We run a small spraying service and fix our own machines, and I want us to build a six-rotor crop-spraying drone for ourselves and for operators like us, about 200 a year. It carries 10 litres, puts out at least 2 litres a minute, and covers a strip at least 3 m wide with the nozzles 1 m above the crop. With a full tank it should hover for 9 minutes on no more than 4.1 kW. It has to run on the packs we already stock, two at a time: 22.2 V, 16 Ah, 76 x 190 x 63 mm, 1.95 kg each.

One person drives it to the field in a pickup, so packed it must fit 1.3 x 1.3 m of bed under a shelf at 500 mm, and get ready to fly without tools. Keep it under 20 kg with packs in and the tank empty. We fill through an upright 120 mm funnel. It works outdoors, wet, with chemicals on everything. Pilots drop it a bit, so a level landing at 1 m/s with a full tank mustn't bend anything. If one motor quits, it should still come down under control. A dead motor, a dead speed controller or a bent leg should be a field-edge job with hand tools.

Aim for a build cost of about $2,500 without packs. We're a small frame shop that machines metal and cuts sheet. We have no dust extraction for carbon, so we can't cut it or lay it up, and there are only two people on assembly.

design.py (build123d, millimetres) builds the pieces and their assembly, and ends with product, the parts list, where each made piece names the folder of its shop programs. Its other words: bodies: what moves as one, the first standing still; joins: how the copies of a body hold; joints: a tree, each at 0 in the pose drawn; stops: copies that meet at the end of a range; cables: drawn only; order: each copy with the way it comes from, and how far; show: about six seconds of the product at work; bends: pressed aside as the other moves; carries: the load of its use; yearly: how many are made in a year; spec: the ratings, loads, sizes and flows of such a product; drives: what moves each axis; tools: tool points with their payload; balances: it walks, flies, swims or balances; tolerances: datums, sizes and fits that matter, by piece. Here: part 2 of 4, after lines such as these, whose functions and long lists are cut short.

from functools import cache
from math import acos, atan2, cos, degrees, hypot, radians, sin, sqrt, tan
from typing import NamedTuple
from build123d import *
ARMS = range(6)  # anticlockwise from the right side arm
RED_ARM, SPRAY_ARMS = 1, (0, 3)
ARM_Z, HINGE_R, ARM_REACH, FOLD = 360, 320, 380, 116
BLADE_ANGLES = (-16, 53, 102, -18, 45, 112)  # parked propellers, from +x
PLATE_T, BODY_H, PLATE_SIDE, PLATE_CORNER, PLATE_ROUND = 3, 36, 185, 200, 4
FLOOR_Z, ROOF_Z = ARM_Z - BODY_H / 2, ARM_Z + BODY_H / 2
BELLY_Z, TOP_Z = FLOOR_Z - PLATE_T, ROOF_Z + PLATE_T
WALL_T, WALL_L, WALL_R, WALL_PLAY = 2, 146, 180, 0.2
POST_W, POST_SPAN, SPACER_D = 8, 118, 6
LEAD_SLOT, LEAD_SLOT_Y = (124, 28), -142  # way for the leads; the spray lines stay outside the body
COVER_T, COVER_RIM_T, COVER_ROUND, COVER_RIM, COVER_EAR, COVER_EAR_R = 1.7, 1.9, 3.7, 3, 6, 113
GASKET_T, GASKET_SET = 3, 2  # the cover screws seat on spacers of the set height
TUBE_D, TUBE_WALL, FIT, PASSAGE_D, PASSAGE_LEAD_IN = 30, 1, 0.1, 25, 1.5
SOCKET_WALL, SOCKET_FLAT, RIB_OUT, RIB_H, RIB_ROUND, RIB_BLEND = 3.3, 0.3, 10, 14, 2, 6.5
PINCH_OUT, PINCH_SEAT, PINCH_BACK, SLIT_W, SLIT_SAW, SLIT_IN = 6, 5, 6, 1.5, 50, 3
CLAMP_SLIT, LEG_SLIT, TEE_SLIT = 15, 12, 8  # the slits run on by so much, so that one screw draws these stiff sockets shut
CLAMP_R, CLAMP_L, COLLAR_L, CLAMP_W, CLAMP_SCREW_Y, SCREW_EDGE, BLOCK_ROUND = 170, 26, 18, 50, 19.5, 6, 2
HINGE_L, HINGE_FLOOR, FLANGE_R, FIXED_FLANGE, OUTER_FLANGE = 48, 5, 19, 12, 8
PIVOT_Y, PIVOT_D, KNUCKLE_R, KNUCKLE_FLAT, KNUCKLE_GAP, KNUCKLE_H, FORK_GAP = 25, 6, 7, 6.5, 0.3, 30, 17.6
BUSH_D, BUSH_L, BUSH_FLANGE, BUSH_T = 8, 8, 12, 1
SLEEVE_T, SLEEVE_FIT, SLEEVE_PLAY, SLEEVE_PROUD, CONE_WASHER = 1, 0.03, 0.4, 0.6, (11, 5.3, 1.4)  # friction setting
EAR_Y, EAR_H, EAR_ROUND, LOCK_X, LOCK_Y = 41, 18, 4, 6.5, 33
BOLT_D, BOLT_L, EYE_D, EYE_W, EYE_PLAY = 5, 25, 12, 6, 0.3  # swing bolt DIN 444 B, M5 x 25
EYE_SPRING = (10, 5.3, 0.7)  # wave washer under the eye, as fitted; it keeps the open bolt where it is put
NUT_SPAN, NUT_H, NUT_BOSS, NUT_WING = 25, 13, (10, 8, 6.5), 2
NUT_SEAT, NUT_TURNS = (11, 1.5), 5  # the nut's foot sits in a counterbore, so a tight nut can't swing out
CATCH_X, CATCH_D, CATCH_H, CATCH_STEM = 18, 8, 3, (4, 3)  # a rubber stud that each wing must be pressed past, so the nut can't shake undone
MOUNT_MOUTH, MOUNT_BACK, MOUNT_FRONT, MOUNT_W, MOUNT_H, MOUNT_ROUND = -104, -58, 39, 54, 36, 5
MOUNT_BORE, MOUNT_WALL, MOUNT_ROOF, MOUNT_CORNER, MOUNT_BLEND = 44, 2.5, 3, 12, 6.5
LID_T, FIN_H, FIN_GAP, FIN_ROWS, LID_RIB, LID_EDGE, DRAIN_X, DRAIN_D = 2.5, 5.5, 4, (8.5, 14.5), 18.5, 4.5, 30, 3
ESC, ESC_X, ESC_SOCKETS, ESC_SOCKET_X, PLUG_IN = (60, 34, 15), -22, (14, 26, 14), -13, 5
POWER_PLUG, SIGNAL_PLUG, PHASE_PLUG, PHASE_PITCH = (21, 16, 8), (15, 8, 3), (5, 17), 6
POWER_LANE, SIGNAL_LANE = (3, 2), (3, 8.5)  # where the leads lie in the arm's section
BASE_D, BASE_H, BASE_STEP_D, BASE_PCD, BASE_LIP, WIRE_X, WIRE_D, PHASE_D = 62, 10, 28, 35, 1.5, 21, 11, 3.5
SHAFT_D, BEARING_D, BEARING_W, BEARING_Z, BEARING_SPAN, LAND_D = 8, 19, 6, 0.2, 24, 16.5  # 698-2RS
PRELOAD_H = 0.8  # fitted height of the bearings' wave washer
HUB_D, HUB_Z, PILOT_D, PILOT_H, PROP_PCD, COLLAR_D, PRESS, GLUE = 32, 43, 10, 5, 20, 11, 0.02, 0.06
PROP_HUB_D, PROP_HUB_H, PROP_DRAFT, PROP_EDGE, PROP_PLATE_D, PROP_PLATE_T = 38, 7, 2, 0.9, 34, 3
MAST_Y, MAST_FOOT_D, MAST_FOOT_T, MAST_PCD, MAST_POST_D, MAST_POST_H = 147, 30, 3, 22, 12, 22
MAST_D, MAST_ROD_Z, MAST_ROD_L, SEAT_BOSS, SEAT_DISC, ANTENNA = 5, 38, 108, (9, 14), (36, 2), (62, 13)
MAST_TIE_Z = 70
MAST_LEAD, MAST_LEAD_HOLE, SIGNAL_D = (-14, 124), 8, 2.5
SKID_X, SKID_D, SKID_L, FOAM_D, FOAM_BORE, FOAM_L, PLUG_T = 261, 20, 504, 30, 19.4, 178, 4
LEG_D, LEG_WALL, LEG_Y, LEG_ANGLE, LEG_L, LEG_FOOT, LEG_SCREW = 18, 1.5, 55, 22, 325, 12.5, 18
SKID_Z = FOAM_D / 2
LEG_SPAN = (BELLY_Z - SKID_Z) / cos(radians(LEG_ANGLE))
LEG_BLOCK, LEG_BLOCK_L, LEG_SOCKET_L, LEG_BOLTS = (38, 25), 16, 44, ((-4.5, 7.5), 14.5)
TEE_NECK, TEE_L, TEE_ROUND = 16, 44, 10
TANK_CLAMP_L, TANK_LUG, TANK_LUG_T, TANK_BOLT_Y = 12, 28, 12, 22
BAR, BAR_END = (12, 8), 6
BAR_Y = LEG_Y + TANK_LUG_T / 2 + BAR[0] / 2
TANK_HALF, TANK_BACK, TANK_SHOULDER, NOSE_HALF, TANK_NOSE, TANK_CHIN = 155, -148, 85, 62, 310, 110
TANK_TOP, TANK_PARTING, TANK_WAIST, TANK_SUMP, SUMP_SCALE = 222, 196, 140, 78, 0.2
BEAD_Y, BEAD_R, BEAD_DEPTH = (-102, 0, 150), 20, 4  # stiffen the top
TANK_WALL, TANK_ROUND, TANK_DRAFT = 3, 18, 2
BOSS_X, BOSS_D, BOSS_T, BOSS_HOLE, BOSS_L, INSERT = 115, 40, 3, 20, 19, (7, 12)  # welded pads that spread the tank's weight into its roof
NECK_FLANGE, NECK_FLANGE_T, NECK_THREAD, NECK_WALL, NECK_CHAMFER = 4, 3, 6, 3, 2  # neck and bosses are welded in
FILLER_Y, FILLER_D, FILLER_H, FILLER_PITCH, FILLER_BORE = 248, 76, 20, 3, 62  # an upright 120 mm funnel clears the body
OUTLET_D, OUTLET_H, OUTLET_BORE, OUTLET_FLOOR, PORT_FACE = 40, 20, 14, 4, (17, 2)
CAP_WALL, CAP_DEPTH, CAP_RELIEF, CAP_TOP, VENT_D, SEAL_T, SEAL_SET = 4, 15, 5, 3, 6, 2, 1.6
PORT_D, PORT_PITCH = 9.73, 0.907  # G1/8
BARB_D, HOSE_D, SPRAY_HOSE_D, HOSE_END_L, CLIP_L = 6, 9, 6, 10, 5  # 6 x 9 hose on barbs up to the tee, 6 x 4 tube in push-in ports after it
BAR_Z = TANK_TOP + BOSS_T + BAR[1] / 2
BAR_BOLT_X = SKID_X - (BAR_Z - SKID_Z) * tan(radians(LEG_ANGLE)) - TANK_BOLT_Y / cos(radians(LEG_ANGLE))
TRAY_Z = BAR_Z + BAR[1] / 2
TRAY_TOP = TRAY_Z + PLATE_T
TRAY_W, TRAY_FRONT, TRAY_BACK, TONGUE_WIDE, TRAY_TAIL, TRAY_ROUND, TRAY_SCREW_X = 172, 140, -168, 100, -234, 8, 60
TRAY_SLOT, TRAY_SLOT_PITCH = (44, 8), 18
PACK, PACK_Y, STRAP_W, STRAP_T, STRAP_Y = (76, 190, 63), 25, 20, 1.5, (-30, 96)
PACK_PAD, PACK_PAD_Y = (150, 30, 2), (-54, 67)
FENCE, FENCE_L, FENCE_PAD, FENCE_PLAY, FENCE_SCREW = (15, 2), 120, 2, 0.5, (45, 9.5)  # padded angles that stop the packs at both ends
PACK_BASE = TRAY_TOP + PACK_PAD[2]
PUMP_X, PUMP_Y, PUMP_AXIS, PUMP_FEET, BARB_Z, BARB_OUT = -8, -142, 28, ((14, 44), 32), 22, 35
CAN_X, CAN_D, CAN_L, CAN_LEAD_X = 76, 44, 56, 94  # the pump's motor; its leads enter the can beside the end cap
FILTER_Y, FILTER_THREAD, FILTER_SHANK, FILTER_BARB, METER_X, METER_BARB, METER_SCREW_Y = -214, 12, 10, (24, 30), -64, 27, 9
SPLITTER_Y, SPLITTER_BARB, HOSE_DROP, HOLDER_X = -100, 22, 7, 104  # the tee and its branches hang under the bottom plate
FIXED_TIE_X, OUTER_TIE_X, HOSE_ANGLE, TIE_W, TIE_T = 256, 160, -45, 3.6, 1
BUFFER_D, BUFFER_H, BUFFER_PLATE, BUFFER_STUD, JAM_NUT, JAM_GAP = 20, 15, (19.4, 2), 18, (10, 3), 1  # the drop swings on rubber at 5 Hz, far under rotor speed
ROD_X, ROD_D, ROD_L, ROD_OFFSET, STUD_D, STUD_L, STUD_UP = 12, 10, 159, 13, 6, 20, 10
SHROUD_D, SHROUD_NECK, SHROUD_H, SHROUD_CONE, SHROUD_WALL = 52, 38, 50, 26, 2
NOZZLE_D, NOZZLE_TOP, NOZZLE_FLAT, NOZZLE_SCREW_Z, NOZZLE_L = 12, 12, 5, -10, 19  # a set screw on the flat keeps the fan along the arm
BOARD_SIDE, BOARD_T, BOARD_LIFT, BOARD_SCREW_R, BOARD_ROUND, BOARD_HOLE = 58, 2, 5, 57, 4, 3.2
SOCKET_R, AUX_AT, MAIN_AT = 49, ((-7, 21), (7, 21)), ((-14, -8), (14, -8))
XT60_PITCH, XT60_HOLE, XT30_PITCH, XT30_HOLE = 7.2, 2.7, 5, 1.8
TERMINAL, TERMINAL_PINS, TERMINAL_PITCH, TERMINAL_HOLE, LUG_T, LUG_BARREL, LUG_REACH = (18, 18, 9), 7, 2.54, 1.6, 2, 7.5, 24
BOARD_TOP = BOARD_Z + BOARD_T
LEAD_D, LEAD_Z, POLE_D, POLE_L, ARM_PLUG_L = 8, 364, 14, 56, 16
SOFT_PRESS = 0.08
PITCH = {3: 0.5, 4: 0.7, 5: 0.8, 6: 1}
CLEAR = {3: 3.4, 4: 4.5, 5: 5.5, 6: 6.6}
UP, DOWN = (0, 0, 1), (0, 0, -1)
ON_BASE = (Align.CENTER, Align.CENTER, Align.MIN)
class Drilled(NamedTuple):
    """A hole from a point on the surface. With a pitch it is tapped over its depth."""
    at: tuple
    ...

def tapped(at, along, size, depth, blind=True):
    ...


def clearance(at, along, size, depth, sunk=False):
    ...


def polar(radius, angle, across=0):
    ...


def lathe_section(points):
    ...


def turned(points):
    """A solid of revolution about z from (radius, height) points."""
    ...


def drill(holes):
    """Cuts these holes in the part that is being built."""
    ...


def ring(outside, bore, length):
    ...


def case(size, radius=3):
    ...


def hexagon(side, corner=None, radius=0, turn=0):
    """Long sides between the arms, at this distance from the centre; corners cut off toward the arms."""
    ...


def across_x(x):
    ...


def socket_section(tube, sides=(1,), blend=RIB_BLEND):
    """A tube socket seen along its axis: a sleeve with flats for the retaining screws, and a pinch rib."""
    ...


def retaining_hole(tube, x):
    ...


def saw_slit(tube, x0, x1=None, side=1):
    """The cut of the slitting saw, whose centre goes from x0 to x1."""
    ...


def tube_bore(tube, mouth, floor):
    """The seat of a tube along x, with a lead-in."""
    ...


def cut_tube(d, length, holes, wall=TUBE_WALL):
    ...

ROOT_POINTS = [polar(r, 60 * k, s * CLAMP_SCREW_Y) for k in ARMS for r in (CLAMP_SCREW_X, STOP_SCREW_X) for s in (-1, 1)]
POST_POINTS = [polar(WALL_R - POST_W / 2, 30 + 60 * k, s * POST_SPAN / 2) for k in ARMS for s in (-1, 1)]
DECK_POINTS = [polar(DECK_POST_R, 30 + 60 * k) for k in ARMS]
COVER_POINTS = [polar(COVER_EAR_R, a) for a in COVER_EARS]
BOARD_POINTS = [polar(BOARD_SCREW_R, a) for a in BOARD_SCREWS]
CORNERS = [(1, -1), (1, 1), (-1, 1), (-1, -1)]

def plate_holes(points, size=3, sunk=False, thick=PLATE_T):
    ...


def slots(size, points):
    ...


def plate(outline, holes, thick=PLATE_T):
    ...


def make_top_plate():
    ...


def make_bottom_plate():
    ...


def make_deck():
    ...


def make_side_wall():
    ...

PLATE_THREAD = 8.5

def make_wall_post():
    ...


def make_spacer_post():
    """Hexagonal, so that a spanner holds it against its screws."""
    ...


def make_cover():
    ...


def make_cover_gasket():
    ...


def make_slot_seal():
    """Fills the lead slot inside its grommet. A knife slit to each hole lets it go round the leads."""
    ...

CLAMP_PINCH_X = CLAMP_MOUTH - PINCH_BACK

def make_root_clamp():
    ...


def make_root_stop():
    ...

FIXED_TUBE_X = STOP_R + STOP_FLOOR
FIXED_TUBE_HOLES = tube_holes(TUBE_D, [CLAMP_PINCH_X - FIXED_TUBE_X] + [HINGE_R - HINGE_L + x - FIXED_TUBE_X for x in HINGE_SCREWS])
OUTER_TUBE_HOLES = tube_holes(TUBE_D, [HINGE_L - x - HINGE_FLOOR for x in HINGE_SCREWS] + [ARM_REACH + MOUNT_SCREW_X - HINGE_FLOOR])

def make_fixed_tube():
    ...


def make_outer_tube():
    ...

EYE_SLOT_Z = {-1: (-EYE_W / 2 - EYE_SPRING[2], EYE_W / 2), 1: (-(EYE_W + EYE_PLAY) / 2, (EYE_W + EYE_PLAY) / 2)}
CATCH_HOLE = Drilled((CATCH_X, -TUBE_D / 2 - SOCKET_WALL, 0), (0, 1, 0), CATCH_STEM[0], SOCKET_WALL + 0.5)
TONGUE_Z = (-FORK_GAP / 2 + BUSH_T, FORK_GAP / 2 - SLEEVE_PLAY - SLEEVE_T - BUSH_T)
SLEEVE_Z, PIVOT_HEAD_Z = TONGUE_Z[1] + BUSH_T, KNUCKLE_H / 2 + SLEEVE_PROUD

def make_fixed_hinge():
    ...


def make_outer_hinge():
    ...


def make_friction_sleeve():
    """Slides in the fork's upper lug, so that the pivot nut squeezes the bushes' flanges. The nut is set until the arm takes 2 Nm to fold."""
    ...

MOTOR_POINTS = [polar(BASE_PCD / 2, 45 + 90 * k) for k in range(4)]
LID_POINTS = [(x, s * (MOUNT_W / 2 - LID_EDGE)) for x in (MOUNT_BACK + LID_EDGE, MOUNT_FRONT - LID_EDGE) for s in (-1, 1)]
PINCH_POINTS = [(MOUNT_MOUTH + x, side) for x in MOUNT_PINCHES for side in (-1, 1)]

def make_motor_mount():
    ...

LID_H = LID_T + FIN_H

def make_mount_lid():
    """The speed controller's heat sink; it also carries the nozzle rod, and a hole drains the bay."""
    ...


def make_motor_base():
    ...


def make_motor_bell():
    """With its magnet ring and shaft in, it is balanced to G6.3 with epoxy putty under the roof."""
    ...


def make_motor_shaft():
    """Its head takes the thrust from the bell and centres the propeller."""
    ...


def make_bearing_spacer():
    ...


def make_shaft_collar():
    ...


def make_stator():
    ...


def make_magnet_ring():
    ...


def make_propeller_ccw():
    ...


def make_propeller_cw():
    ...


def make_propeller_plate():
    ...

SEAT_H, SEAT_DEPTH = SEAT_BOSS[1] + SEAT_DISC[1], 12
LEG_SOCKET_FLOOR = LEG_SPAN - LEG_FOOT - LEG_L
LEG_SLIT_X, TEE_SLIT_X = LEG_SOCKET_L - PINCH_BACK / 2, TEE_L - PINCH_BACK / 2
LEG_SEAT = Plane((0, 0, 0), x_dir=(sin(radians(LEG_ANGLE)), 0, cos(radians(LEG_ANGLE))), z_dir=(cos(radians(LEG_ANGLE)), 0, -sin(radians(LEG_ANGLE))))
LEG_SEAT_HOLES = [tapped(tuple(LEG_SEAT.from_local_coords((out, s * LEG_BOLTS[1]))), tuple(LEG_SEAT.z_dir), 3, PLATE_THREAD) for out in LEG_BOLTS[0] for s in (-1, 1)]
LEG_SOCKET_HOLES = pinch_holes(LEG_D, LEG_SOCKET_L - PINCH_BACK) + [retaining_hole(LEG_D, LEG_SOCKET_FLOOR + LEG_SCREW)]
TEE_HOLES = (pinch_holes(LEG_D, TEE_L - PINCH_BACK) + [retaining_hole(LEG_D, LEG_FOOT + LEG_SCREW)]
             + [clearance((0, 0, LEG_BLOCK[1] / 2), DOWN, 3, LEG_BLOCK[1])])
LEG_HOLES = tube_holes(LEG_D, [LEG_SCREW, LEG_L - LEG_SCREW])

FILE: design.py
SKID_HOLES = [Drilled((SKID_L / 2 + s * LEG_Y, 0, SKID_D / 2), DOWN, CLEAR[3], SKID_D) for s in (-1, 1)]
TANK_CLAMP_HOLE = clearance((0, TANK_BOLT_Y, TANK_LUG_T / 2), DOWN, 4, TANK_LUG_T)
BAR_L = 2 * (BAR_BOLT_X + BAR_END)
BAR_HOLES = [hole for s in (-1, 1) for hole in (clearance((s * BAR_BOLT_X, BAR[0] / 2, 0), (0, -1, 0), 4, BAR[0]),
                                                clearance((s * BOSS_X, 0, BAR[1] / 2), DOWN, 6, BAR[1]),
                                                tapped((s * TRAY_SCREW_X, 0, BAR[1] / 2), DOWN, 3, BAR[1], blind=False))]


def leg_block_section():
    with BuildSketch() as section:
        RectangleRounded(*LEG_BLOCK, BLOCK_ROUND)
    return section.sketch


def make_leg_socket():
    """Its slanted end seats under the bottom plate."""
    with BuildPart() as socket:
        extrude(across_x(LEG_BLOCK_L) * leg_block_section(), -2 * LEG_BLOCK_L)
        split(bisect_by=LEG_SEAT)
        extrude(across_x(LEG_BLOCK_L) * socket_section(LEG_D), LEG_SOCKET_L - LEG_BLOCK_L)
        tube_bore(LEG_D, LEG_SOCKET_L, LEG_SOCKET_FLOOR)
        saw_slit(LEG_D, LEG_SLIT_X, LEG_SLIT_X - LEG_SLIT)
        drill(LEG_SOCKET_HOLES + LEG_SEAT_HOLES)
    return socket.part


def tee_outline(length=TEE_NECK):
    half = LEG_BLOCK[1] / 2
    with BuildSketch(Plane.XZ) as outline:
        with Locations((-half, 0)):
            Rectangle(half + length, 2 * half, align=(Align.MIN, Align.CENTER))
        fillet(outline.vertices().group_by(Axis.X)[0], TEE_ROUND)
    return outline.sketch


def make_skid_tee():
    with BuildPart() as tee:
        extrude(tee_outline(), LEG_BLOCK[0] / 2, both=True)
        extrude(across_x(TEE_NECK) * socket_section(LEG_D), TEE_L - TEE_NECK)
        with BuildSketch(Plane.XZ):
            Circle((SKID_D + FIT) / 2)
        extrude(amount=LEG_BLOCK[0], both=True, mode=Mode.SUBTRACT)
        tube_bore(LEG_D, TEE_L, LEG_FOOT)
        saw_slit(LEG_D, TEE_SLIT_X, TEE_SLIT_X - TEE_SLIT)
        drill(TEE_HOLES)
    return tee.part


def make_leg():
    return cut_tube(LEG_D, LEG_L, LEG_HOLES, LEG_WALL)


def make_skid():
    return cut_tube(SKID_D, SKID_L, SKID_HOLES)


def make_skid_foam():
    return ring(FOAM_D, FOAM_BORE, FOAM_L)


def tank_clamp_section():
    outside = LEG_D / 2 + SOCKET_WALL
    with BuildSketch() as section:
        Circle(outside)
        Rectangle(TANK_LUG, TANK_LUG_T, align=(Align.MIN, Align.CENTER))
        fillet(section.vertices().group_by(Axis.X)[-1], 1)
        fillet([v for v in section.vertices() if v.X > 0 and abs(hypot(v.X, v.Y) - outside) < 0.01], 3.2)
    return section.sketch


def make_tank_clamp():
    """One bolt, tightened to 0.8 Nm, shuts it on the leg and carries the cross bar."""
    with BuildPart() as clamp:
        extrude(across_x(0) * tank_clamp_section(), TANK_CLAMP_L / 2, both=True)
        tube_bore(LEG_D, TANK_CLAMP_L / 2, -TANK_CLAMP_L / 2)
        Box(TANK_CLAMP_L, TANK_LUG, SLIT_W, align=(Align.CENTER, Align.MIN, Align.CENTER), mode=Mode.SUBTRACT)
        drill([TANK_CLAMP_HOLE])
    return clamp.part


def make_cross_bar():
    with BuildPart() as bar:
        Box(BAR_L, *BAR)
        drill(BAR_HOLES)
    return bar.part


# ======================================================================== tank, tray and nozzles
FILLER_TOP = TANK_TOP + FILLER_H
TANK_POINTS = [(sx * BOSS_X, sy * BAR_Y) for sx, sy in CORNERS]
FILLER_HOLE = Drilled((0, FILLER_Y, TANK_TOP), DOWN, FILLER_BORE + 2 * NECK_WALL, TANK_WALL + 1, flat=True)
TANK_HOLES = ([Drilled((x, y, TANK_TOP), DOWN, BOSS_HOLE, TANK_WALL + 1, flat=True) for x, y in TANK_POINTS]
              + [Drilled((0, 0, TANK_SUMP), UP, OUTLET_BORE + 2 * NECK_WALL, TANK_WALL + 1, flat=True)])


def tank_ring(z, nose, size=1):
    """The corners of the tank's section at this height, inside its rounding."""
    side = [(TANK_HALF, TANK_BACK), (TANK_HALF, TANK_SHOULDER), (NOSE_HALF + (TANK_HALF - NOSE_HALF) * (TANK_NOSE - nose) / (TANK_NOSE - TANK_SHOULDER), nose)]
    with BuildSketch() as section:
        Polygon(*side, *[(-x, y) for x, y in side[::-1]], align=None)
        offset(amount=-TANK_ROUND - abs(max(z, TANK_WAIST) - TANK_PARTING) * tan(radians(TANK_DRAFT)), kind=Kind.INTERSECTION)
    return [(p.X * size, p.Y * size, z) for p in section.sketch.vertices()]


@cache
def tank_body(inset=0):
    """The closed moulding, less an even inset. A shallow snout carries the filler out from under the body."""
    with BuildPart() as body:
        ConvexPolyhedron(tank_ring(TANK_SUMP + TANK_ROUND, TANK_CHIN, SUMP_SCALE) + tank_ring(TANK_WAIST, TANK_CHIN)
                         + tank_ring(TANK_PARTING, TANK_NOSE) + tank_ring(TANK_TOP - TANK_ROUND, TANK_NOSE))
        offset(amount=TANK_ROUND - inset, kind=Kind.ARC)
        with Locations(*[(0, y, TANK_TOP + BEAD_R - BEAD_DEPTH) for y in BEAD_Y]):
            Cylinder(BEAD_R + inset, 3 * TANK_HALF, rotation=(0, 90, 0), mode=Mode.SUBTRACT)
    return body.part


def make_tank():
    with BuildPart() as tank:
        add(tank_body())
        add(tank_body(TANK_WALL), mode=Mode.SUBTRACT)
        drill(TANK_HOLES + [FILLER_HOLE])
    return tank.part


# Neck and bosses: z = 0 is the face that is welded to the tank; a spigot centres each in its hole
NECK_SPIGOT, OUTLET_SPIGOT, BOSS_SPIGOT = (d / 2 - FIT for d in (FILLER_HOLE.d, TANK_HOLES[-1].d, BOSS_HOLE))
NECK_OUTSIDE = [(FILLER_D / 2 - NECK_CHAMFER, FILLER_H), (FILLER_D / 2, FILLER_H - NECK_CHAMFER), (FILLER_D / 2, NECK_FLANGE_T),
                (FILLER_D / 2 + NECK_FLANGE, NECK_FLANGE_T), (FILLER_D / 2 + NECK_FLANGE, 0)]
OUTLET_OUTSIDE = [(OUTLET_SPIGOT, TANK_WALL), (OUTLET_SPIGOT, 0), (OUTLET_D / 2, 0), (OUTLET_D / 2, 1 - OUTLET_H), (OUTLET_D / 2 - 1, -OUTLET_H)]
OUTLET_WELL = Drilled((0, 0, TANK_WALL), DOWN, OUTLET_BORE, TANK_WALL + OUTLET_H - OUTLET_FLOOR, blind=True, flat=True)
PORT_Y = OUTLET_D / 2 - PORT_FACE[1]
OUTLET_PORTS = [hole for s in (-1, 1) for hole in (Drilled((0, s * OUTLET_D / 2, -OUTLET_H / 2), (0, -s, 0), *PORT_FACE, blind=True, flat=True),
                                                   Drilled((0, s * PORT_Y, -OUTLET_H / 2), (0, -s, 0), PORT_D, PORT_Y - OUTLET_BORE / 2 + 2, PORT_PITCH))]
BOSS_OUTSIDE = [(BOSS_SPIGOT - 1, BOSS_T - BOSS_L), (BOSS_SPIGOT, BOSS_T - BOSS_L + 1), (BOSS_SPIGOT, 0), (BOSS_D / 2, 0), (BOSS_D / 2, BOSS_T)]
BOSS_SEAT = Drilled((0, 0, BOSS_T), DOWN, INSERT[0], INSERT[1] + 2, blind=True, flat=True)
CAP_R = FILLER_D / 2 + CAP_WALL
CAP_OUTSIDE = [(CAP_R - 1, -CAP_DEPTH), (CAP_R, 1 - CAP_DEPTH), (CAP_R, CAP_TOP - 2), (CAP_R - 2, CAP_TOP)]


def make_filler_neck():
    return turned([(FILLER_BORE / 2, FILLER_H), *NECK_OUTSIDE, (NECK_SPIGOT, 0), (NECK_SPIGOT, -TANK_WALL), (FILLER_BORE / 2, -TANK_WALL)])


def make_outlet_boss():
    """Leads the liquid out sideways, so nothing hangs below it. Two G1/8 ports: the pump's aft, the drain in front."""
    with BuildPart() as boss:
        revolve(lathe_section([(0, TANK_WALL), *OUTLET_OUTSIDE, (0, -OUTLET_H)]), Axis.Z)
        drill([OUTLET_WELL] + OUTLET_PORTS)
    return boss.part


def make_tank_boss():
    """Closed at its inner end; it takes a heat-set M6 insert."""
    with BuildPart() as boss:
        revolve(lathe_section([(0, BOSS_T - BOSS_L), *BOSS_OUTSIDE, (0, BOSS_T)]), Axis.Z)
        drill([BOSS_SEAT])
    return boss.part


def make_filler_cap():
    """Knurled; z = 0 is the face that presses the gasket."""
    r = FILLER_D / 2
    return turned(CAP_OUTSIDE + [(VENT_D / 2, CAP_TOP), (VENT_D / 2, 0), (r + 0.5, 0), (r + 0.5, -CAP_RELIEF), (r, -CAP_RELIEF), (r, -CAP_DEPTH)])


def make_filler_gasket():
    return ring(FILLER_D + 1 + SOFT_PRESS, FILLER_BORE + 5, SEAL_T)


FENCE_Y = {s: PACK_Y + s * (PACK[1] / 2 + FENCE_PLAY + FENCE_PAD) for s in (-1, 1)}
FENCE_POINTS = [(s * FENCE_SCREW[0], FENCE_SCREW[1]) for s in (-1, 1)]
FENCE_HOLES = plate_holes(FENCE_POINTS, thick=FENCE[1])
TRAY_POINTS = [(sx * TRAY_SCREW_X, sy * BAR_Y) for sx, sy in CORNERS]
PUMP_POINTS = [(x, s * PUMP_FEET[1]) for x in PUMP_FEET[0] for s in (-1, 1)]
METER_POINTS = [(0, s * METER_SCREW_Y) for s in (-1, 1)]
TRAY_HOLES = (plate_holes(TRAY_POINTS, sunk=True) + plate_holes([(at + x, PUMP_Y + y) for at, points in ((PUMP_X, PUMP_POINTS), (METER_X, METER_POINTS)) for x, y in points])
              + plate_holes([(x, FENCE_Y[s] + s * y) for s in (-1, 1) for x, y in FENCE_POINTS]) + [Drilled((PUMP_X, FILTER_Y, PLATE_T), DOWN, FILTER_THREAD + 0.5, PLATE_T)])
STRAP_X = PACK[0] + 0.5


def tray_outline():
    half, tongue = TRAY_W / 2, TONGUE_WIDE / 2
    side = [(tongue, TRAY_TAIL), (tongue, TRAY_BACK - 16), (half, TRAY_BACK), (half, TRAY_FRONT)]
    with BuildSketch() as outline:
        Polygon(*side, *[(-x, y) for x, y in side[::-1]], align=None)
        fillet(outline.vertices(), TRAY_ROUND)
        with Locations(*[(s * half, y) for s in (-1, 1) for y in STRAP_Y]):
            RectangleRounded(2 * (half - STRAP_X), STRAP_W + 8, 3.5, mode=Mode.SUBTRACT)
        add(slots(TRAY_SLOT, [(s * STRAP_X / 2, k * TRAY_SLOT_PITCH) for s in (-1, 1) for k in range(-2, 3)]), mode=Mode.SUBTRACT)
    return outline.sketch


def make_tray():
    return plate(tray_outline(), TRAY_HOLES)


def make_battery_fence():
    with BuildPart() as fence:
        with BuildSketch(across_x(0)):
            Rectangle(FENCE[0], FENCE[1], align=Align.MIN)
            Rectangle(FENCE[1], FENCE[0], align=Align.MIN)
        extrude(amount=FENCE_L / 2, both=True)
        drill(FENCE_HOLES)
    return fence.part


STUD_THREAD, ROD_DROP = STUD_L - STUD_UP + 2, BUFFER_H + JAM_GAP + JAM_NUT[1]
ROD_HOLES = [tapped((0, 0, 0), DOWN, STUD_D, BUFFER_STUD - JAM_NUT[1] + 2), tapped((0, 0, -ROD_L), UP, STUD_D, STUD_THREAD)]
SHROUD_OUTSIDE = [(SHROUD_NECK / 2 - 1, 0), (SHROUD_NECK / 2, -1), (SHROUD_NECK / 2, SHROUD_CONE - SHROUD_H), (SHROUD_D / 2, 4 - SHROUD_H), (SHROUD_D / 2, -SHROUD_H)]
TIP_Z = SHROUD_CONE - SHROUD_H - 4
SHROUD_INSIDE = [(SHROUD_D / 2 - SHROUD_WALL, -SHROUD_H), (SHROUD_D / 2 - SHROUD_WALL, 3 - SHROUD_H), (SHROUD_NECK / 2 - SHROUD_WALL, TIP_Z)]
SHROUD_HOLES = [Drilled((0, 0, 0), DOWN, NOZZLE_D, -TIP_Z), tapped((-ROD_OFFSET, 0, 0), DOWN, STUD_D, STUD_THREAD),
                tapped((SHROUD_NECK / 2, 0, NOZZLE_SCREW_Z), (-1, 0, 0), 4, SHROUD_NECK / 2 - NOZZLE_FLAT, blind=False)]


def make_nozzle_rod():
    """It is turned on the buffer's stud until the shroud points outboard, and the jam nut locks it there."""
    with BuildPart() as rod:
        Cylinder(ROD_D / 2, ROD_L, align=(Align.CENTER, Align.CENTER, Align.MAX))
        drill(ROD_HOLES)
    return rod.part


def make_nozzle_shroud():
    with BuildPart() as shroud:
        revolve(lathe_section([(0, 0), *SHROUD_OUTSIDE, *SHROUD_INSIDE, (0, TIP_Z)]), Axis.Z)
        drill(SHROUD_HOLES)
    return shroud.part


def board_outline():
    return hexagon(BOARD_SIDE, radius=BOARD_ROUND, turn=30)


TERMINAL_GRID = [tuple(at.position)[:2] for at in GridLocations(TERMINAL_PITCH, TERMINAL_PITCH, TERMINAL_PINS, TERMINAL_PINS)]


def make_power_board():
    pins = [polar(SOCKET_R, 60 * k, s * XT60_PITCH / 2) for k in ARMS for s in (-1, 1)]
    rows = ((BOARD_HOLE, BOARD_POINTS), (TERMINAL_HOLE, [(x + u, y + v) for x, y in MAIN_AT for u, v in TERMINAL_GRID]), (XT60_HOLE, pins),
            (XT30_HOLE, [(x + s * XT30_PITCH / 2, y) for x, y in AUX_AT for s in (-1, 1)]))
    return plate(board_outline(), [Drilled((x, y, BOARD_T), DOWN, d, BOARD_T) for d, points in rows for x, y in points], BOARD_T)


# ======================================================================== bought parts
KEY = {3: 2.5, 4: 3, 5: 4, 6: 5}


def screw(d, length, head, key, top):
    with BuildPart() as part:
        revolve(lathe_section([(0, -length), (0.38 * d, -length), (d / 2, 0.12 * d - length), *head, (0, top)]), Axis.Z)
        with BuildSketch(Plane.XY.offset(top)):
            RegularPolygon(key / 2, 6, major_radius=False)
        extrude(amount=-0.35 * d, mode=Mode.SUBTRACT)
    return part.part


@cache
def cap_screw(d, length):
    r = {3: 2.75, 4: 3.5, 6: 5}[d]
    return screw(d, length, [(d / 2, 0), (r, 0), (r, 0.9 * d), (r - 0.1 * d, d)], KEY[d], d)


@cache
def button_screw(d, length):
    r, h = {3: 2.85, 4: 3.8, 6: 5.25}[d], 0.55 * d
    return screw(d, length, [(d / 2, 0), (r, 0), (r, 0.15 * h), (0.8 * r, 0.6 * h), (0.45 * r, h)], d / 2 + 0.5, h)


@cache
def sunk_screw(d, length):
    return screw(d, length, [(d / 2, -0.62 * d), (1.12 * d, 0)], d / 2 + 0.5, 0)


@cache
def lock_nut(d):
    flats, high, collar = {3: (5.5, 2.4, 3.9), 4: (7, 3.2, 5), 5: (8, 4.7, 6.2)}[d]
    with BuildPart() as nut:
        with BuildSketch():
            RegularPolygon(flats / 2, 6, major_radius=False)
        extrude(amount=high)
        Cylinder(0.46 * flats, collar, align=ON_BASE)
        Cylinder(d / 2, collar, align=ON_BASE, mode=Mode.SUBTRACT)
    return nut.part


def dowel(d, length):
    return turned([(0, 0), (0.4 * d, 0), (d / 2, d / 10), (d / 2, length - d / 10), (0.4 * d, length), (0, length)])


def make_pivot_screw():
    """ISO 7379, 6 x 30, M5."""
    return screw(5, 9.5, [(2.5, -2.4), (1.93, -2.4), (1.93, 0), (2.99, 0), (2.99, KNUCKLE_H), (5, KNUCKLE_H), (5, KNUCKLE_H + 4.5)], 3, KNUCKLE_H + 4.5)


def make_bush():
    return turned([(PIVOT_D / 2 + 0.01, BUSH_T), (BUSH_FLANGE / 2, BUSH_T), (BUSH_FLANGE / 2, 0), (BUSH_D / 2, 0), (BUSH_D / 2, BUSH_T - BUSH_L + 0.5),
                   (BUSH_D / 2 - 0.3, BUSH_T - BUSH_L), (PIVOT_D / 2 + 0.01, BUSH_T - BUSH_L)])


def make_swing_bolt():
    with BuildPart() as bolt:
        Cylinder(EYE_D / 2, EYE_W)
        with BuildSketch(across_x(0)):
            Circle(BOLT_D / 2)
        extrude(amount=BOLT_L)
        Cylinder(BOLT_D / 2 + 0.04, EYE_W, mode=Mode.SUBTRACT)
    return bolt.part


def make_wing_nut():
    foot, top, high = NUT_BOSS
    wing = [(top / 2, 2.4), (NUT_SPAN / 2 - 2.7, high), (NUT_SPAN / 2, NUT_H - 3.5), (NUT_SPAN / 2, NUT_H - 1.5), (NUT_SPAN / 2 - 4, NUT_H), (top / 2 - 1, high)]
    with BuildPart() as nut:
        Cone(foot / 2, top / 2, high, align=ON_BASE)
        with BuildSketch(Plane.XZ):
            Polygon(*wing, align=None)
            mirror(about=Plane.YZ)
        extrude(amount=NUT_WING / 2, both=True)
        Cylinder(BOLT_D / 2, NUT_H, align=ON_BASE, mode=Mode.SUBTRACT)
    return nut.part


def make_nut_catch():
    r, stem = CATCH_D / 2, (CATCH_STEM[0] + SOFT_PRESS) / 2
    with BuildPart() as catch:
        Cylinder(r, CATCH_H, align=ON_BASE)
        fillet(catch.edges().sort_by(Axis.Z)[-1], CATCH_H - 1)
        Cylinder(stem, CATCH_STEM[1], align=(Align.CENTER, Align.CENTER, Align.MAX))
    return catch.part


def thin_nut(d, flats, high):
    with BuildPart() as nut:
        with BuildSketch():
            RegularPolygon(flats / 2, 6, major_radius=False)
            Circle(d / 2, mode=Mode.SUBTRACT)
        extrude(amount=high)
    return nut.part


def make_set_screw():
    """ISO 4026, M4 x 12."""
    return screw(4, 12, [(2, 0)], 2, 0)


def make_skid_plug():
    r, shank = SKID_D / 2, SKID_D / 2 - TUBE_WALL + 0.3
    return turned([(0, -PLUG_T), (r, -PLUG_T), (r + 2, -1), (r + 2, 0), (shank, 0), (shank, 11), (shank - 1, 12), (0, 12)])


def make_grommet():
    r, bore, length = WIRE_D / 2 + 0.1, WIRE_D / 2 - 1, BASE_H + MOUNT_ROOF
    return turned([(bore, 1), (r + 0.9, 1), (r + 0.9, 0), (r, 0), (r, -length), (bore, -length)])


def make_lead_grommet():
    r = MAST_LEAD_HOLE / 2
    return turned([(2.5, -1.5), (r + 1.5, -1.5), (r + 1.5, 0), (r, 0), (r, PLATE_T), (r + 1.5, PLATE_T), (r + 1.5, PLATE_T + 1.5), (2.5, PLATE_T + 1.5)])


def make_slot_grommet():
    with BuildPart() as grommet:
        with BuildSketch(Plane.XY.offset(-1)):
            SlotOverall(*(size + 4 for size in LEAD_SLOT))
            SlotOverall(*(size - 2 for size in LEAD_SLOT), mode=Mode.SUBTRACT)
        extrude(amount=PLATE_T + 2)
        with BuildSketch():
            SlotOverall(*(size + 6 for size in LEAD_SLOT))
            SlotOverall(*LEAD_SLOT, mode=Mode.SUBTRACT)
        extrude(amount=PLATE_T, mode=Mode.SUBTRACT)
    return grommet.part


def make_antenna():
    with BuildPart() as antenna:
        Cylinder(ANTENNA[0] / 2, ANTENNA[1], align=ON_BASE)
        fillet(antenna.edges().sort_by(Axis.Z)[-1], 5)
        chamfer(antenna.edges().sort_by(Axis.Z)[0], 4)
    return antenna.part


def make_pump():
    """Head with two opposed barbs and five cover screws, eccentric housing on feet, motor can; x runs along the shaft."""
    with BuildPart() as pump:
        for x, length, wide, high in ((-14, 24, 44, 48), (10, 38, 50, 2 * PUMP_AXIS)):
            with BuildSketch(Plane((x, 0, PUMP_AXIS), x_dir=(0, 1, 0), z_dir=(1, 0, 0))):
                RectangleRounded(wide, high, 9)
            extrude(amount=length)
        with Locations((CAN_X, 0, PUMP_AXIS)):
            Cylinder(CAN_D / 2, CAN_L, rotation=(0, 90, 0))
        with Locations(*[(-14, y, PUMP_AXIS + z) for y, z in ((0, 19), (-17, 6), (17, 6), (-16, -17), (16, -17))]):
            Cylinder(2.8, 4, rotation=(0, 90, 0))
        with Locations((0, 0, BARB_Z)):
            Cylinder(BARB_D / 2, 2 * BARB_OUT, rotation=(90, 0, 0))
        with BuildSketch():
            with Locations(*[(x, 0) for x in PUMP_FEET[0]]):
                SlotCenterToCenter(2 * PUMP_FEET[1], 9, rotation=90)
            with Locations(*PUMP_POINTS):
                Circle(CLEAR[3] / 2, mode=Mode.SUBTRACT)
        extrude(amount=4)
        with Locations((56, 0, PUMP_AXIS)):
            Cylinder(15.05, 84.1, rotation=(0, 90, 0), mode=Mode.SUBTRACT)
    return pump.part


def make_pump_rotor():
    """Armature, shaft and eccentric."""
    with BuildPart() as rotor:
        revolve(lathe_section([(0, 0), (15, 0), (15, 4), (2.5, 4), (2.5, 36), (15, 36), (15, 84), (0, 84)]), Axis.Z)
        with Locations((1.5, 0, 16)):
            Cylinder(9, 10)
    return rotor.part


def make_filter():
    with BuildPart() as bowl:
        revolve(lathe_section([(0, -FILTER_BARB[0]), (BARB_D / 2, -FILTER_BARB[0]), (BARB_D / 2, -FILTER_SHANK), (FILTER_THREAD / 2, -FILTER_SHANK), (FILTER_THREAD / 2, 0),
                               (17, 0), (17, 26), (14, 30), (0, 30)]), Axis.Z)
        with Locations((0, 0, 10)), PolarLocations(17, 12, start_angle=15):
            Box(3, 3, 16)
        with Locations((0, FILTER_BARB[1] - 8, BARB_Z)):
            Cylinder(BARB_D / 2, 16, rotation=(90, 0, 0))
    return bowl.part


def make_hose_clip():
    with BuildPart() as clip:
        with BuildSketch():
            Circle(HOSE_D / 2 + 0.5)
            with Locations((HOSE_D / 2 + 1, 0)):
                Rectangle(2, 4)
            Circle(HOSE_D / 2, mode=Mode.SUBTRACT)
        extrude(amount=CLIP_L / 2, both=True)
    return clip.part


def make_flow_meter():
    with BuildPart() as meter:
        add(case((26, 30, 32), 5))
        with Locations((0, 0, BARB_Z)):
            Cylinder(BARB_D / 2, 2 * METER_BARB, rotation=(90, 0, 0))
        with Locations(*METER_POINTS):
            Cylinder(1.5, PLATE_THREAD, align=ON_BASE, mode=Mode.SUBTRACT)
    return meter.part


def make_splitter():
    """z = 0 is its adhesive foot."""
    with BuildPart() as tee:
        with Locations((0, 0, -HOSE_DROP)):
            Cylinder(HOSE_DROP - 0.5, 40, rotation=(0, 90, 0))
            with Locations((0, -SPLITTER_BARB / 2, 0)):
                Cylinder(BARB_D / 2, SPLITTER_BARB, rotation=(90, 0, 0))
        Box(16, 12, 4, align=(Align.CENTER, Align.CENTER, Align.MAX))
    return tee.part


def make_hose_holder():
    with BuildPart() as holder:
        with BuildSketch(across_x(0)):
            Rectangle(16, 1.5, align=(Align.CENTER, Align.MAX))
            Rectangle(4, HOSE_DROP, align=(Align.CENTER, Align.MAX))
            with Locations((0, -HOSE_DROP)):
                Circle(SPRAY_HOSE_D / 2 + 1.2)
                Circle(SPRAY_HOSE_D / 2, mode=Mode.SUBTRACT)
                Rectangle(4, SPRAY_HOSE_D, align=(Align.CENTER, Align.MAX), mode=Mode.SUBTRACT)
        extrude(amount=6, both=True)
    return holder.part


FITTING_HEX, FITTING_TAIL, FITTING_THREAD = (14, 5), 20, 7


def make_outlet_barb():
    with BuildPart() as barb:
        extrude(hexagon(FITTING_HEX[0] / 2), FITTING_HEX[1])
        Cylinder(BARB_D / 2, FITTING_HEX[1] + FITTING_TAIL, align=ON_BASE)
        Cylinder(PORT_D / 2, FITTING_THREAD, align=(Align.CENTER, Align.CENTER, Align.MAX))
        Cylinder(2, 4 * FITTING_TAIL, mode=Mode.SUBTRACT)
    return barb.part


def make_drain_plug():
    """G1/8."""
    return screw(PORT_D, FITTING_THREAD + 1, [(PORT_D / 2, 0), (7, 0), (7, 3)], 5, 3)


def make_vent_valve():
    """Lets air into the tank and no liquid out."""
    r = (VENT_D + SOFT_PRESS) / 2
    return turned([(1.5, 1.5), (5, 1.5), (5, 0), (r, 0), (r, -CAP_TOP - 2), (1, -CAP_TOP - 8), (0, -CAP_TOP - 8), (0, -CAP_TOP - 7), (1.5, -CAP_TOP - 2)])


def make_buffer_plate():
    """z = 0 is the face that bears on the work."""
    r, thick = BUFFER_PLATE[0] / 2, BUFFER_PLATE[1]
    return turned([(0, thick), (r, thick), (r, 0), (STUD_D / 2, 0), (STUD_D / 2, 0.7 - BUFFER_STUD), (STUD_D / 2 - 0.7, -BUFFER_STUD), (0, -BUFFER_STUD)])


def make_buffer_rubber():
    with BuildPart() as rubber:
        Cylinder(BUFFER_D / 2, BUFFER_H - 2 * BUFFER_PLATE[1])
    return rubber.part


def make_nozzle():
    """Body with push-in port and a flat, and the keyed quarter-turn cap that holds the fan tip along x."""
    r, end = (NOZZLE_D - FIT) / 2, TIP_Z - NOZZLE_L
    outside = [(r - 0.5, NOZZLE_TOP), (r, NOZZLE_TOP - 0.5), (r, TIP_Z), (9, TIP_Z), (9, TIP_Z - 4), (11, TIP_Z - 4), (11, end + 3), (5, end + 3), (5, end)]
    with BuildPart() as nozzle:
        with Locations((0, 0, end + 8)):
            Box(30, 3, 8)
        revolve(lathe_section([(0, NOZZLE_TOP), *outside, (0, end)]), Axis.Z)
        revolve(lathe_section([(0, NOZZLE_TOP), (SPRAY_HOSE_D / 2, NOZZLE_TOP), (SPRAY_HOSE_D / 2, 0), (2, 0), (2, end + 4), (1, end + 3), (1, end), (0, end)]), Axis.Z, mode=Mode.SUBTRACT)
        with Locations((NOZZLE_FLAT, 0, NOZZLE_SCREW_Z)):
            Box(r, NOZZLE_D, 8, align=(Align.MIN, Align.CENTER, Align.CENTER), mode=Mode.SUBTRACT)
    return nozzle.part


def make_strainer():
    r = FILLER_BORE / 2
    return turned([(r + 2, 0), (r + 2, 1.2), (r - 2, 1.2), (r - 5, -43), (0, -43), (0, -44), (r - 4, -44), (r - 1, 0)])


def make_fence_pad():
    with BuildPart() as pad:
        Box(FENCE_L, FENCE_PAD, FENCE[0], align=(Align.CENTER, Align.MAX, Align.MIN))
    return pad.part


def make_strap():
    high = PACK_BASE - TRAY_Z + PACK[2]
    with BuildPart() as strap:
        with BuildSketch(Plane.XZ):
            with Locations((0, high / 2)):
                RectangleRounded(2 * (STRAP_X + STRAP_T), high + 2 * STRAP_T, 2 * STRAP_T)
                Rectangle(2 * STRAP_X, high, mode=Mode.SUBTRACT)
        extrude(amount=STRAP_W / 2, both=True)
    return strap.part


def make_pole_plug():
    """A mated pair of single-pole sleeved plugs."""
    r, tail = POLE_D / 2, LEAD_D / 2 + 1
    return turned([(0, 0), (tail, 0), (r, 16), (r, POLE_L / 2 - 1), (r - 0.7, POLE_L / 2), (r, POLE_L / 2 + 1), (r, POLE_L - 16), (tail, POLE_L), (0, POLE_L)])


def make_terminal():
    with BuildPart() as terminal:
        Box(*TERMINAL, align=ON_BASE)
        Cylinder(3, TERMINAL[2], align=ON_BASE, mode=Mode.SUBTRACT)
    return terminal.part


def make_ring_lug():
    with BuildPart() as lug:
        with BuildSketch():
            with Locations((4, 0)):
                SlotOverall(20, 12)
            Circle(3.2, mode=Mode.SUBTRACT)
        extrude(amount=LUG_T)
        with BuildSketch(across_x(LUG_REACH)):
            with Locations((0, LUG_BARREL / 2)):
                Circle(LUG_BARREL / 2)
        extrude(amount=-12)
    return lug.part


LEAD_X = SPACER_D / 2 + 0.5 + LEAD_D / 2

def make_lead_tie():
    """Goes aslant round a deck post and the two battery leads, and takes the pull of the plugs off the board."""
    with BuildPart() as tie:
        with BuildSketch(Plane.XZ):
            SlotCenterToCenter(2 * LEAD_X, LEAD_D + 2 * TIE_T)
            SlotCenterToCenter(2 * LEAD_X, LEAD_D, mode=Mode.SUBTRACT)
        extrude(amount=2 * LEAD_D, both=True)
        Box(8 * LEAD_D, TIE_W, 8 * LEAD_D, rotation=(45, 0, 0), mode=Mode.INTERSECT)
        extrude(hexagon(SPACER_D / 2), BODY_H, both=True, mode=Mode.SUBTRACT)
    return tie.part


def plug_block(size):
    """It goes into its socket along x, and its nose lies at x = 0."""
    with BuildPart() as plug:
        Box(*size, align=(Align.MAX, Align.CENTER, Align.CENTER))
    return plug.part


def make_phase_plug():
    with BuildPart() as plug:
        with BuildSketch(across_x(0)):
            Circle(PHASE_PLUG[0] / 2)
        extrude(amount=PHASE_PLUG[1])
    return plug.part


POWER_PORT, SIGNAL_PORT = (Pos(ESC_SOCKET_X - ESC_SOCKETS[0] / 2 + PLUG_IN, y, z + MOUNT_H / 2) for y, z in (POWER_LANE, SIGNAL_LANE))
PHASE_PORTS = [Pos(ESC_SOCKET_X + ESC_SOCKETS[0] / 2 - PLUG_IN, k * PHASE_PITCH, POWER_PORT.position.Z) for k in (-1, 0, 1)]


def make_speed_controller():
    """Drawn from the lid's origin. A block on its back holds the sockets for supply, signal and phases."""
    with BuildPart() as controller:
        add(Pos(ESC_X, 0, 0) * case(ESC))
        add(Pos(ESC_SOCKET_X, 0, ESC[2]) * case(ESC_SOCKETS, 1))
        add([POWER_PORT * plug_block(POWER_PLUG), SIGNAL_PORT * plug_block(SIGNAL_PLUG), *[at * make_phase_plug() for at in PHASE_PORTS]], mode=Mode.SUBTRACT)
    return controller.part


def make_arm_socket():
    with BuildPart() as socket:
        with Locations((-2, 0, 0)):
            Box(17.4, 15.5, 8.2, align=(Align.MIN, Align.CENTER, Align.MIN))
    return socket.part


def make_arm_plug():
    with BuildPart() as plug:
        with Locations((7.6, 0, -1)):
            Box(ARM_PLUG_L + 7.8, 17.5, 10.2, align=(Align.MIN, Align.CENTER, Align.MIN))
        with Locations((7.6, 0, 0)):
            Box(7.8, 15.5, 8.2, align=(Align.MIN, Align.CENTER, Align.MIN), mode=Mode.SUBTRACT)
        with Locations((7.6, 0, -1)):
            Box(1.8, 17.5, 1, align=(Align.MIN, Align.CENTER, Align.MIN), mode=Mode.SUBTRACT)
    return plug.part


def tie_section(r, small, apart):
    """The outline that a band takes round two circles."""
    angle = degrees(acos((r - small) / apart))
    with BuildSketch() as section:
        Circle(r)
        with Locations((apart, 0)):
            Circle(small)
        Polygon(polar(r, -angle), Vector(apart, 0) + polar(small, -angle), Vector(apart, 0) + polar(small, angle), polar(r, angle), align=None)
    return section.sketch


def cable_tie(d, line, apart):
    """Holds a hose or lead beside a rod or tube."""
    with BuildPart() as tie:
        with BuildSketch():
            add(tie_section(d / 2 + TIE_T, line / 2 + TIE_T, apart))
            with Locations((apart + line / 2, 0)):
                Rectangle(4, 4, align=(Align.MIN, Align.CENTER))
            add(tie_section(d / 2, line / 2, apart), mode=Mode.SUBTRACT)
        extrude(amount=TIE_W / 2, both=True)
    return tie.part


# ======================================================================== where things stand
def facing(point, way):
    return Plane(point, z_dir=way).location


def seated(hole, lift=0):
    """A screw in this hole, with its head so far out of it."""
    return facing(Vector(hole.at) - Vector(hole.along) * lift, -Vector(hole.along))


def level(points, z, way=UP):
    return [facing((x, y, z), way) for x, y in points]


def pinch_screw(tube, x, side=1):
    return Pos(x, side * (tube / 2 + PINCH_OUT), PINCH_SEAT)


def leg_axes(sx):
    """Up the leg, and outward square to it."""
    a = radians(LEG_ANGLE)
    return Vector(-sx * sin(a), 0, cos(a)), Vector(sx * cos(a), 0, sin(a))


BLACK_ARMS = [k for k in ARMS if k != RED_ARM]
ARM = [Rot(0, 0, 60 * k) * Pos(0, 0, ARM_Z) for k in ARMS]
SIDE = [Rot(0, 0, 30 + 60 * k) for k in ARMS]
HINGE = [at * Pos(HINGE_R, 0, 0) for at in ARM]
PIVOT = [at * Pos(0, PIVOT_Y, 0) for at in HINGE]
OUTER = [at * Rot(0, 0, FOLD) * Pos(0, -PIVOT_Y, 0) for at in PIVOT]
SWING = [at * Pos(-LOCK_X, -LOCK_Y, 0) * Rot(0, 0, -90) for at in HINGE]
NUT = [at * Plane((LOCK_X + OUTER_FLANGE - NUT_SEAT[1] + NUT_TURNS * PITCH[BOLT_D], 0, 0), x_dir=UP, z_dir=(1, 0, 0)).location for at in SWING]
MOUNT = [at * Pos(ARM_REACH, 0, 0) for at in OUTER]
LID = [at * Pos(0, 0, -MOUNT_H / 2) for at in MOUNT]
MOTOR = [at * Pos(0, 0, MOUNT_H / 2) for at in MOUNT]
ROTOR = [Pos(at.position) * Rot(0, 0, angle) for at, angle in zip(MOTOR, BLADE_ANGLES)]
PROP = [at * Pos(0, 0, HUB_Z + PROP_HUB_H / 2) for at in ROTOR]
BEARINGS = [at * Pos(0, 0, BEARING_Z + z) for at in MOTOR for z in (BEARING_SPAN, 0)]
BUFFER = [LID[k] * Pos(ROD_X, 0, -LID_H) for k in SPRAY_ARMS]
ROD = [at * Pos(0, 0, -ROD_DROP) for at in BUFFER]
SHROUD = [at * Pos(ROD_OFFSET, 0, -ROD_L) for at in ROD]
HOSE_OFF, MAST_LEAD_OFF = (TUBE_D + SPRAY_HOSE_D) / 2, (MAST_D + SIGNAL_D) / 2
ARM_TIES = [at * across_x(x).location * Rot(0, 0, HOSE_ANGLE) for k in SPRAY_ARMS for at, x in ((ARM[k], FIXED_TIE_X), (OUTER[k], OUTER_TIE_X))]
MAST = Pos(0, MAST_Y, TOP_Z)
MAST_TIE = MAST * Pos(0, 0, MAST_TIE_Z) * Rot(0, 0, 210)
SEAT = MAST * Pos(0, 0, MAST_ROD_Z + MAST_ROD_L - SEAT_DEPTH)
FOOT = [Plane((sx * SKID_X, sy * LEG_Y, SKID_Z), x_dir=leg_axes(sx)[0], z_dir=leg_axes(sx)[1]).location for sx, sy in CORNERS]
HIP = [at * Pos(LEG_SPAN, 0, 0) * Rot(0, 0, 180) for at in FOOT]
CLAMP_UP = (BAR_Z + TANK_BOLT_Y * sin(radians(LEG_ANGLE)) - SKID_Z) / cos(radians(LEG_ANGLE))
SKID = [Plane((sx * SKID_X, -SKID_L / 2, SKID_Z), x_dir=(0, 1, 0), z_dir=leg_axes(sx)[1]).location for sx in (1, -1)]
SKID_END = [facing((sx * SKID_X, sy * SKID_L / 2, SKID_Z), (0, -sy, 0)) for sx, sy in CORNERS]
FILLER = Pos(0, FILLER_Y, FILLER_TOP)
OUTLET, DRAIN = (facing((0, s * PORT_Y, TANK_SUMP - OUTLET_H / 2), (0, s, 0)) for s in (-1, 1))
FENCES = [Pos(0, FENCE_Y[s], TRAY_TOP) * Rot(0, 0, 90 - 90 * s) for s in (-1, 1)]
PUMP, FILTER, METER = Pos(PUMP_X, PUMP_Y, TRAY_TOP), Pos(PUMP_X, FILTER_Y, TRAY_TOP), Pos(METER_X, PUMP_Y, TRAY_TOP)
SPLITTER = Pos(0, SPLITTER_Y, BELLY_Z)
BARBS = [("Outlet barb-1", OUTLET * Pos(0, 0, FITTING_HEX[1] + FITTING_TAIL)),  # their tips, in the order of the flow
         ("Filter-1", FILTER * facing((0, 0, -FILTER_BARB[0]), DOWN)), ("Filter-1", FILTER * Pos(0, FILTER_BARB[1], BARB_Z) * Rot(-90, 0, 0)),
         *[(unit, at * Pos(0, s * reach, BARB_Z) * Rot(-90 * s, 0, 0))
           for unit, at, reach, ends in (("Pump-1", PUMP, BARB_OUT, (-1, 1)), ("Flow meter-1", METER, METER_BARB, (1, -1))) for s in ends],
         ("Hose tee-1", SPLITTER * Pos(0, -SPLITTER_BARB, -HOSE_DROP) * Rot(90, 0, 0))]
LUGS = [Pos(x, y, BOARD_TOP + TERMINAL[2]) * Rot(0, 0, -90) for x, y in MAIN_AT]
SOCKET = [Rot(0, 0, 60 * k) * Pos(SOCKET_R, 0, BOARD_TOP) for k in ARMS]
POLES_HANG = [((40, -186, 320), (0.3, -0.78, -0.55)), ((58, -184, 312), (0.25, -0.65, -0.72)), ((-47, -184, 320), (-0.2, -0.48, -0.85)), ((-1, -110, 305), (-0.55, -0.72, 0.42))]
POLE = [facing(*hang) for hang in POLES_HANG]
PUMP_PLUG = facing((-96, -190, 256), (0.5, -0.4, -0.75))

if __name__ == "__main__":
    root_clamp, fixed_hinge, outer_hinge, motor_mount = make_root_clamp(), make_fixed_hinge(), make_outer_hinge(), make_motor_mount()
    root_stop, side_wall, wall_post, spacer_post = make_root_stop(), make_side_wall(), make_wall_post(), make_spacer_post()
    fixed_tube, outer_tube, mount_lid = make_fixed_tube(), make_outer_tube(), make_mount_lid()
    wing_nut, nut_catch, eye_spring = make_wing_nut(), make_nut_catch(), ring(*EYE_SPRING)
    pivot_screw, bush, swing_bolt, swing_pin = make_pivot_screw(), make_bush(), make_swing_bolt(), dowel(BOLT_D, EAR_H)
    motor_base, motor_bell, motor_shaft, stator, magnet_ring = make_motor_base(), make_motor_bell(), make_motor_shaft(), make_stator(), make_magnet_ring()
    bearing_spacer, shaft_collar, propeller_plate = make_bearing_spacer(), make_shaft_collar(), make_propeller_plate()
    propeller_cw, propeller_ccw = make_propeller_cw(), make_propeller_ccw()
    inner_ring, outer_ring = ring(11.5, SHAFT_D, BEARING_W), ring(BEARING_D, 12.1, BEARING_W)
    friction_sleeve, pivot_washer, end_washer, preload_spring = make_friction_sleeve(), ring(*CONE_WASHER), ring(12, 4.3, 1), ring(COLLAR_D, SHAFT_D + 0.2, PRELOAD_H)
    board_spacer, cover_spacer, hose_clip, hose_end = ring(SPACER_D, 3.2, BOARD_LIFT), ring(SPACER_D, 3.2, GASKET_SET), make_hose_clip(), ring(HOSE_D, BARB_D, HOSE_END_L)
    leg_socket, leg, skid_tee, skid, skid_foam = make_leg_socket(), make_leg(), make_skid_tee(), make_skid(), make_skid_foam()
    tank_clamp, cross_bar, strap, pack, battery_fence = make_tank_clamp(), make_cross_bar(), make_strap(), case(PACK, 4), make_battery_fence()
    tank_boss, insert, hose_holder, fence_pad = make_tank_boss(), ring(INSERT[0], 6, INSERT[1]).transformed(offset=(0, 0, -INSERT[1])), make_hose_holder(), make_fence_pad()
    skid_plug, grommet, battery_pad = make_skid_plug(), make_grommet(), case(PACK_PAD)
    nozzle_rod, nozzle_shroud, stud = make_nozzle_rod(), make_nozzle_shroud(), dowel(STUD_D, STUD_L).transformed(offset=(0, 0, -STUD_L))
    nozzle, set_screw, buffer_plate, buffer_rubber, jam_nut = make_nozzle(), make_set_screw(), make_buffer_plate(), make_buffer_rubber(), thin_nut(STUD_D, *JAM_NUT)
    hose_tie, arm_tie = cable_tie(ROD_D, SPRAY_HOSE_D, ROD_OFFSET), cable_tie(TUBE_D, SPRAY_HOSE_D, HOSE_OFF)
    arm_socket, arm_plug, pole_plug, aux_plug, terminal, ring_lug = make_arm_socket(), make_arm_plug(), make_pole_plug(), case((10.2, 5.2, 16), 1), make_terminal(), make_ring_lug()
    controller, power_plug, signal_plug, phase_plug = make_speed_controller(), plug_block(POWER_PLUG), plug_block(SIGNAL_PLUG), make_phase_plug()
    assembly = Compound(children=[
        Pos(0, 0, BELLY_Z) * make_bottom_plate(),  # Bottom plate-1
        Pos(0, LEAD_SLOT_Y, BELLY_Z) * make_slot_grommet(),  # Slot grommet-1
        Pos(0, LEAD_SLOT_Y, BELLY_Z) * make_slot_seal(),  # Slot seal-1
        Pos(0, 0, ROOF_Z) * make_top_plate(),  # Top plate-1
        Pos(*MAST_LEAD, ROOF_Z) * make_lead_grommet(),  # Antenna lead grommet-1
        Pos(0, 0, ROOF_Z) * make_deck(),  # Deck-1
        Pos(0, 0, TOP_Z) * make_cover_gasket(),  # Cover gasket-1
        Pos(0, 0, TOP_Z) * make_cover(),  # Cover-1
        *[at * across_x(WALL_R).location * Pos(0, ARM_Z, 0) * side_wall for at in SIDE],  # Side wall
        *[at * Pos(WALL_R - POST_W / 2, s * POST_SPAN / 2, FLOOR_Z) * wall_post for at in SIDE for s in (-1, 1)],  # Wall post
        *[at * spacer_post for at in level(DECK_POINTS + COVER_POINTS, FLOOR_Z)],  # Spacer post
        *[at * facing((WALL_R + WALL_T, s * POST_SPAN / 2, ARM_Z), (1, 0, 0)) * button_screw(3, 8) for at in SIDE for s in (-1, 1)],  # Wall screw
        *[at * button_screw(3, 10) for at in level(ROOT_POINTS + POST_POINTS + DECK_POINTS + COVER_POINTS, BELLY_Z, DOWN)],  # Bottom screw
        *[at * sunk_screw(3, 10) for at in level(ROOT_POINTS + POST_POINTS, TOP_Z)],  # Top screw
        *[at * button_screw(3, 10) for at in level(DECK_POINTS, TOP_Z)],  # Deck screw
        *[at * cover_spacer for at in level(COVER_POINTS, TOP_Z)],  # Cover spacer
        *[at * button_screw(3, 12) for at in level(COVER_POINTS, TOP_Z + GASKET_SET + COVER_RIM_T)],  # Cover screw
        *[at * root_stop for at in ARM],  # Root stop
        *[ARM[k] * root_clamp for k in BLACK_ARMS],  # Root clamp
        ARM[RED_ARM] * root_clamp,  # Red root clamp-1
        *[at * Pos(FIXED_TUBE_X, 0, 0) * fixed_tube for at in ARM],  # Fixed tube
        *[HINGE[k] * fixed_hinge for k in BLACK_ARMS],  # Fixed hinge half
        HINGE[RED_ARM] * fixed_hinge,  # Red fixed hinge half-1
        *[OUTER[k] * outer_hinge for k in BLACK_ARMS],  # Outer hinge half
        OUTER[RED_ARM] * outer_hinge,  # Red outer hinge half-1
        *[at * Pos(HINGE_FLOOR, 0, 0) * outer_tube for at in OUTER],  # Outer tube
        *[at * pinch_screw(TUBE_D, x) * cap_screw(3, 10) for at in ARM for x in (CLAMP_PINCH_X, HINGE_R - HINGE_L + PINCH_BACK)],  # Root pinch screw
        *[at * seated(retaining_hole(TUBE_D, FIXED_TUBE_X + h.at[0])) * button_screw(3, 4) for at in ARM for h in FIXED_TUBE_HOLES],  # Root retaining screw
        *[at * pinch_screw(TUBE_D, x, side) * cap_screw(3, 10) for at in MOUNT for x, side in [(HINGE_L - PINCH_BACK - ARM_REACH, 1)] + PINCH_POINTS],  # Arm pinch screw
        *[at * seated(retaining_hole(TUBE_D, HINGE_FLOOR + h.at[0])) * button_screw(3, 4) for at in OUTER for h in OUTER_TUBE_HOLES],  # Arm retaining screw
        *[at * facing((0, 0, z), way) * bush for at in PIVOT for z, way in zip(TONGUE_Z, (DOWN, UP))],  # Hinge bush
        *[at * Pos(0, 0, SLEEVE_Z) * friction_sleeve for at in PIVOT],  # Friction sleeve
        *[at * Pos(0, 0, PIVOT_HEAD_Z - KNUCKLE_H) * pivot_screw for at in PIVOT],  # Pivot screw
        *[at * facing((0, 0, -KNUCKLE_H / 2), DOWN) * pivot_washer for at in PIVOT],  # Pivot washer
        *[at * facing((0, 0, -KNUCKLE_H / 2 - CONE_WASHER[2]), DOWN) * lock_nut(5) for at in PIVOT],  # Pivot nut
        *[at * swing_bolt for at in SWING],  # Swing bolt
        *[at * Pos(0, 0, -EAR_H / 2) * swing_pin for at in SWING],  # Swing pin
        *[at * Pos(0, 0, EYE_SLOT_Z[-1][0]) * eye_spring for at in SWING],  # Eye spring
        *[at * wing_nut for at in NUT],  # Wing nut
        *[at * seated(CATCH_HOLE) * nut_catch for at in OUTER],  # Nut catch
        *[MOUNT[k] * motor_mount for k in BLACK_ARMS],  # Motor mount
        MOUNT[RED_ARM] * motor_mount,  # Red motor mount-1
        *[at * mount_lid for at in LID],  # Mount lid
        *[at * controller for at in LID],  # Speed controller
        *[at * POWER_PORT * power_plug for at in LID],  # Controller plug
        *[at * SIGNAL_PORT * signal_plug for at in LID],  # Signal plug
        *[at * port * phase_plug for at in LID for port in PHASE_PORTS],  # Phase plug
        *[at * place * button_screw(3, 10) for at in LID for place in level(LID_POINTS, -LID_T, DOWN)],  # Lid screw
        *[at * place * button_screw(4, 12) for at in MOTOR for place in level(MOTOR_POINTS, -MOUNT_ROOF, DOWN)],  # Motor screw, thread lock
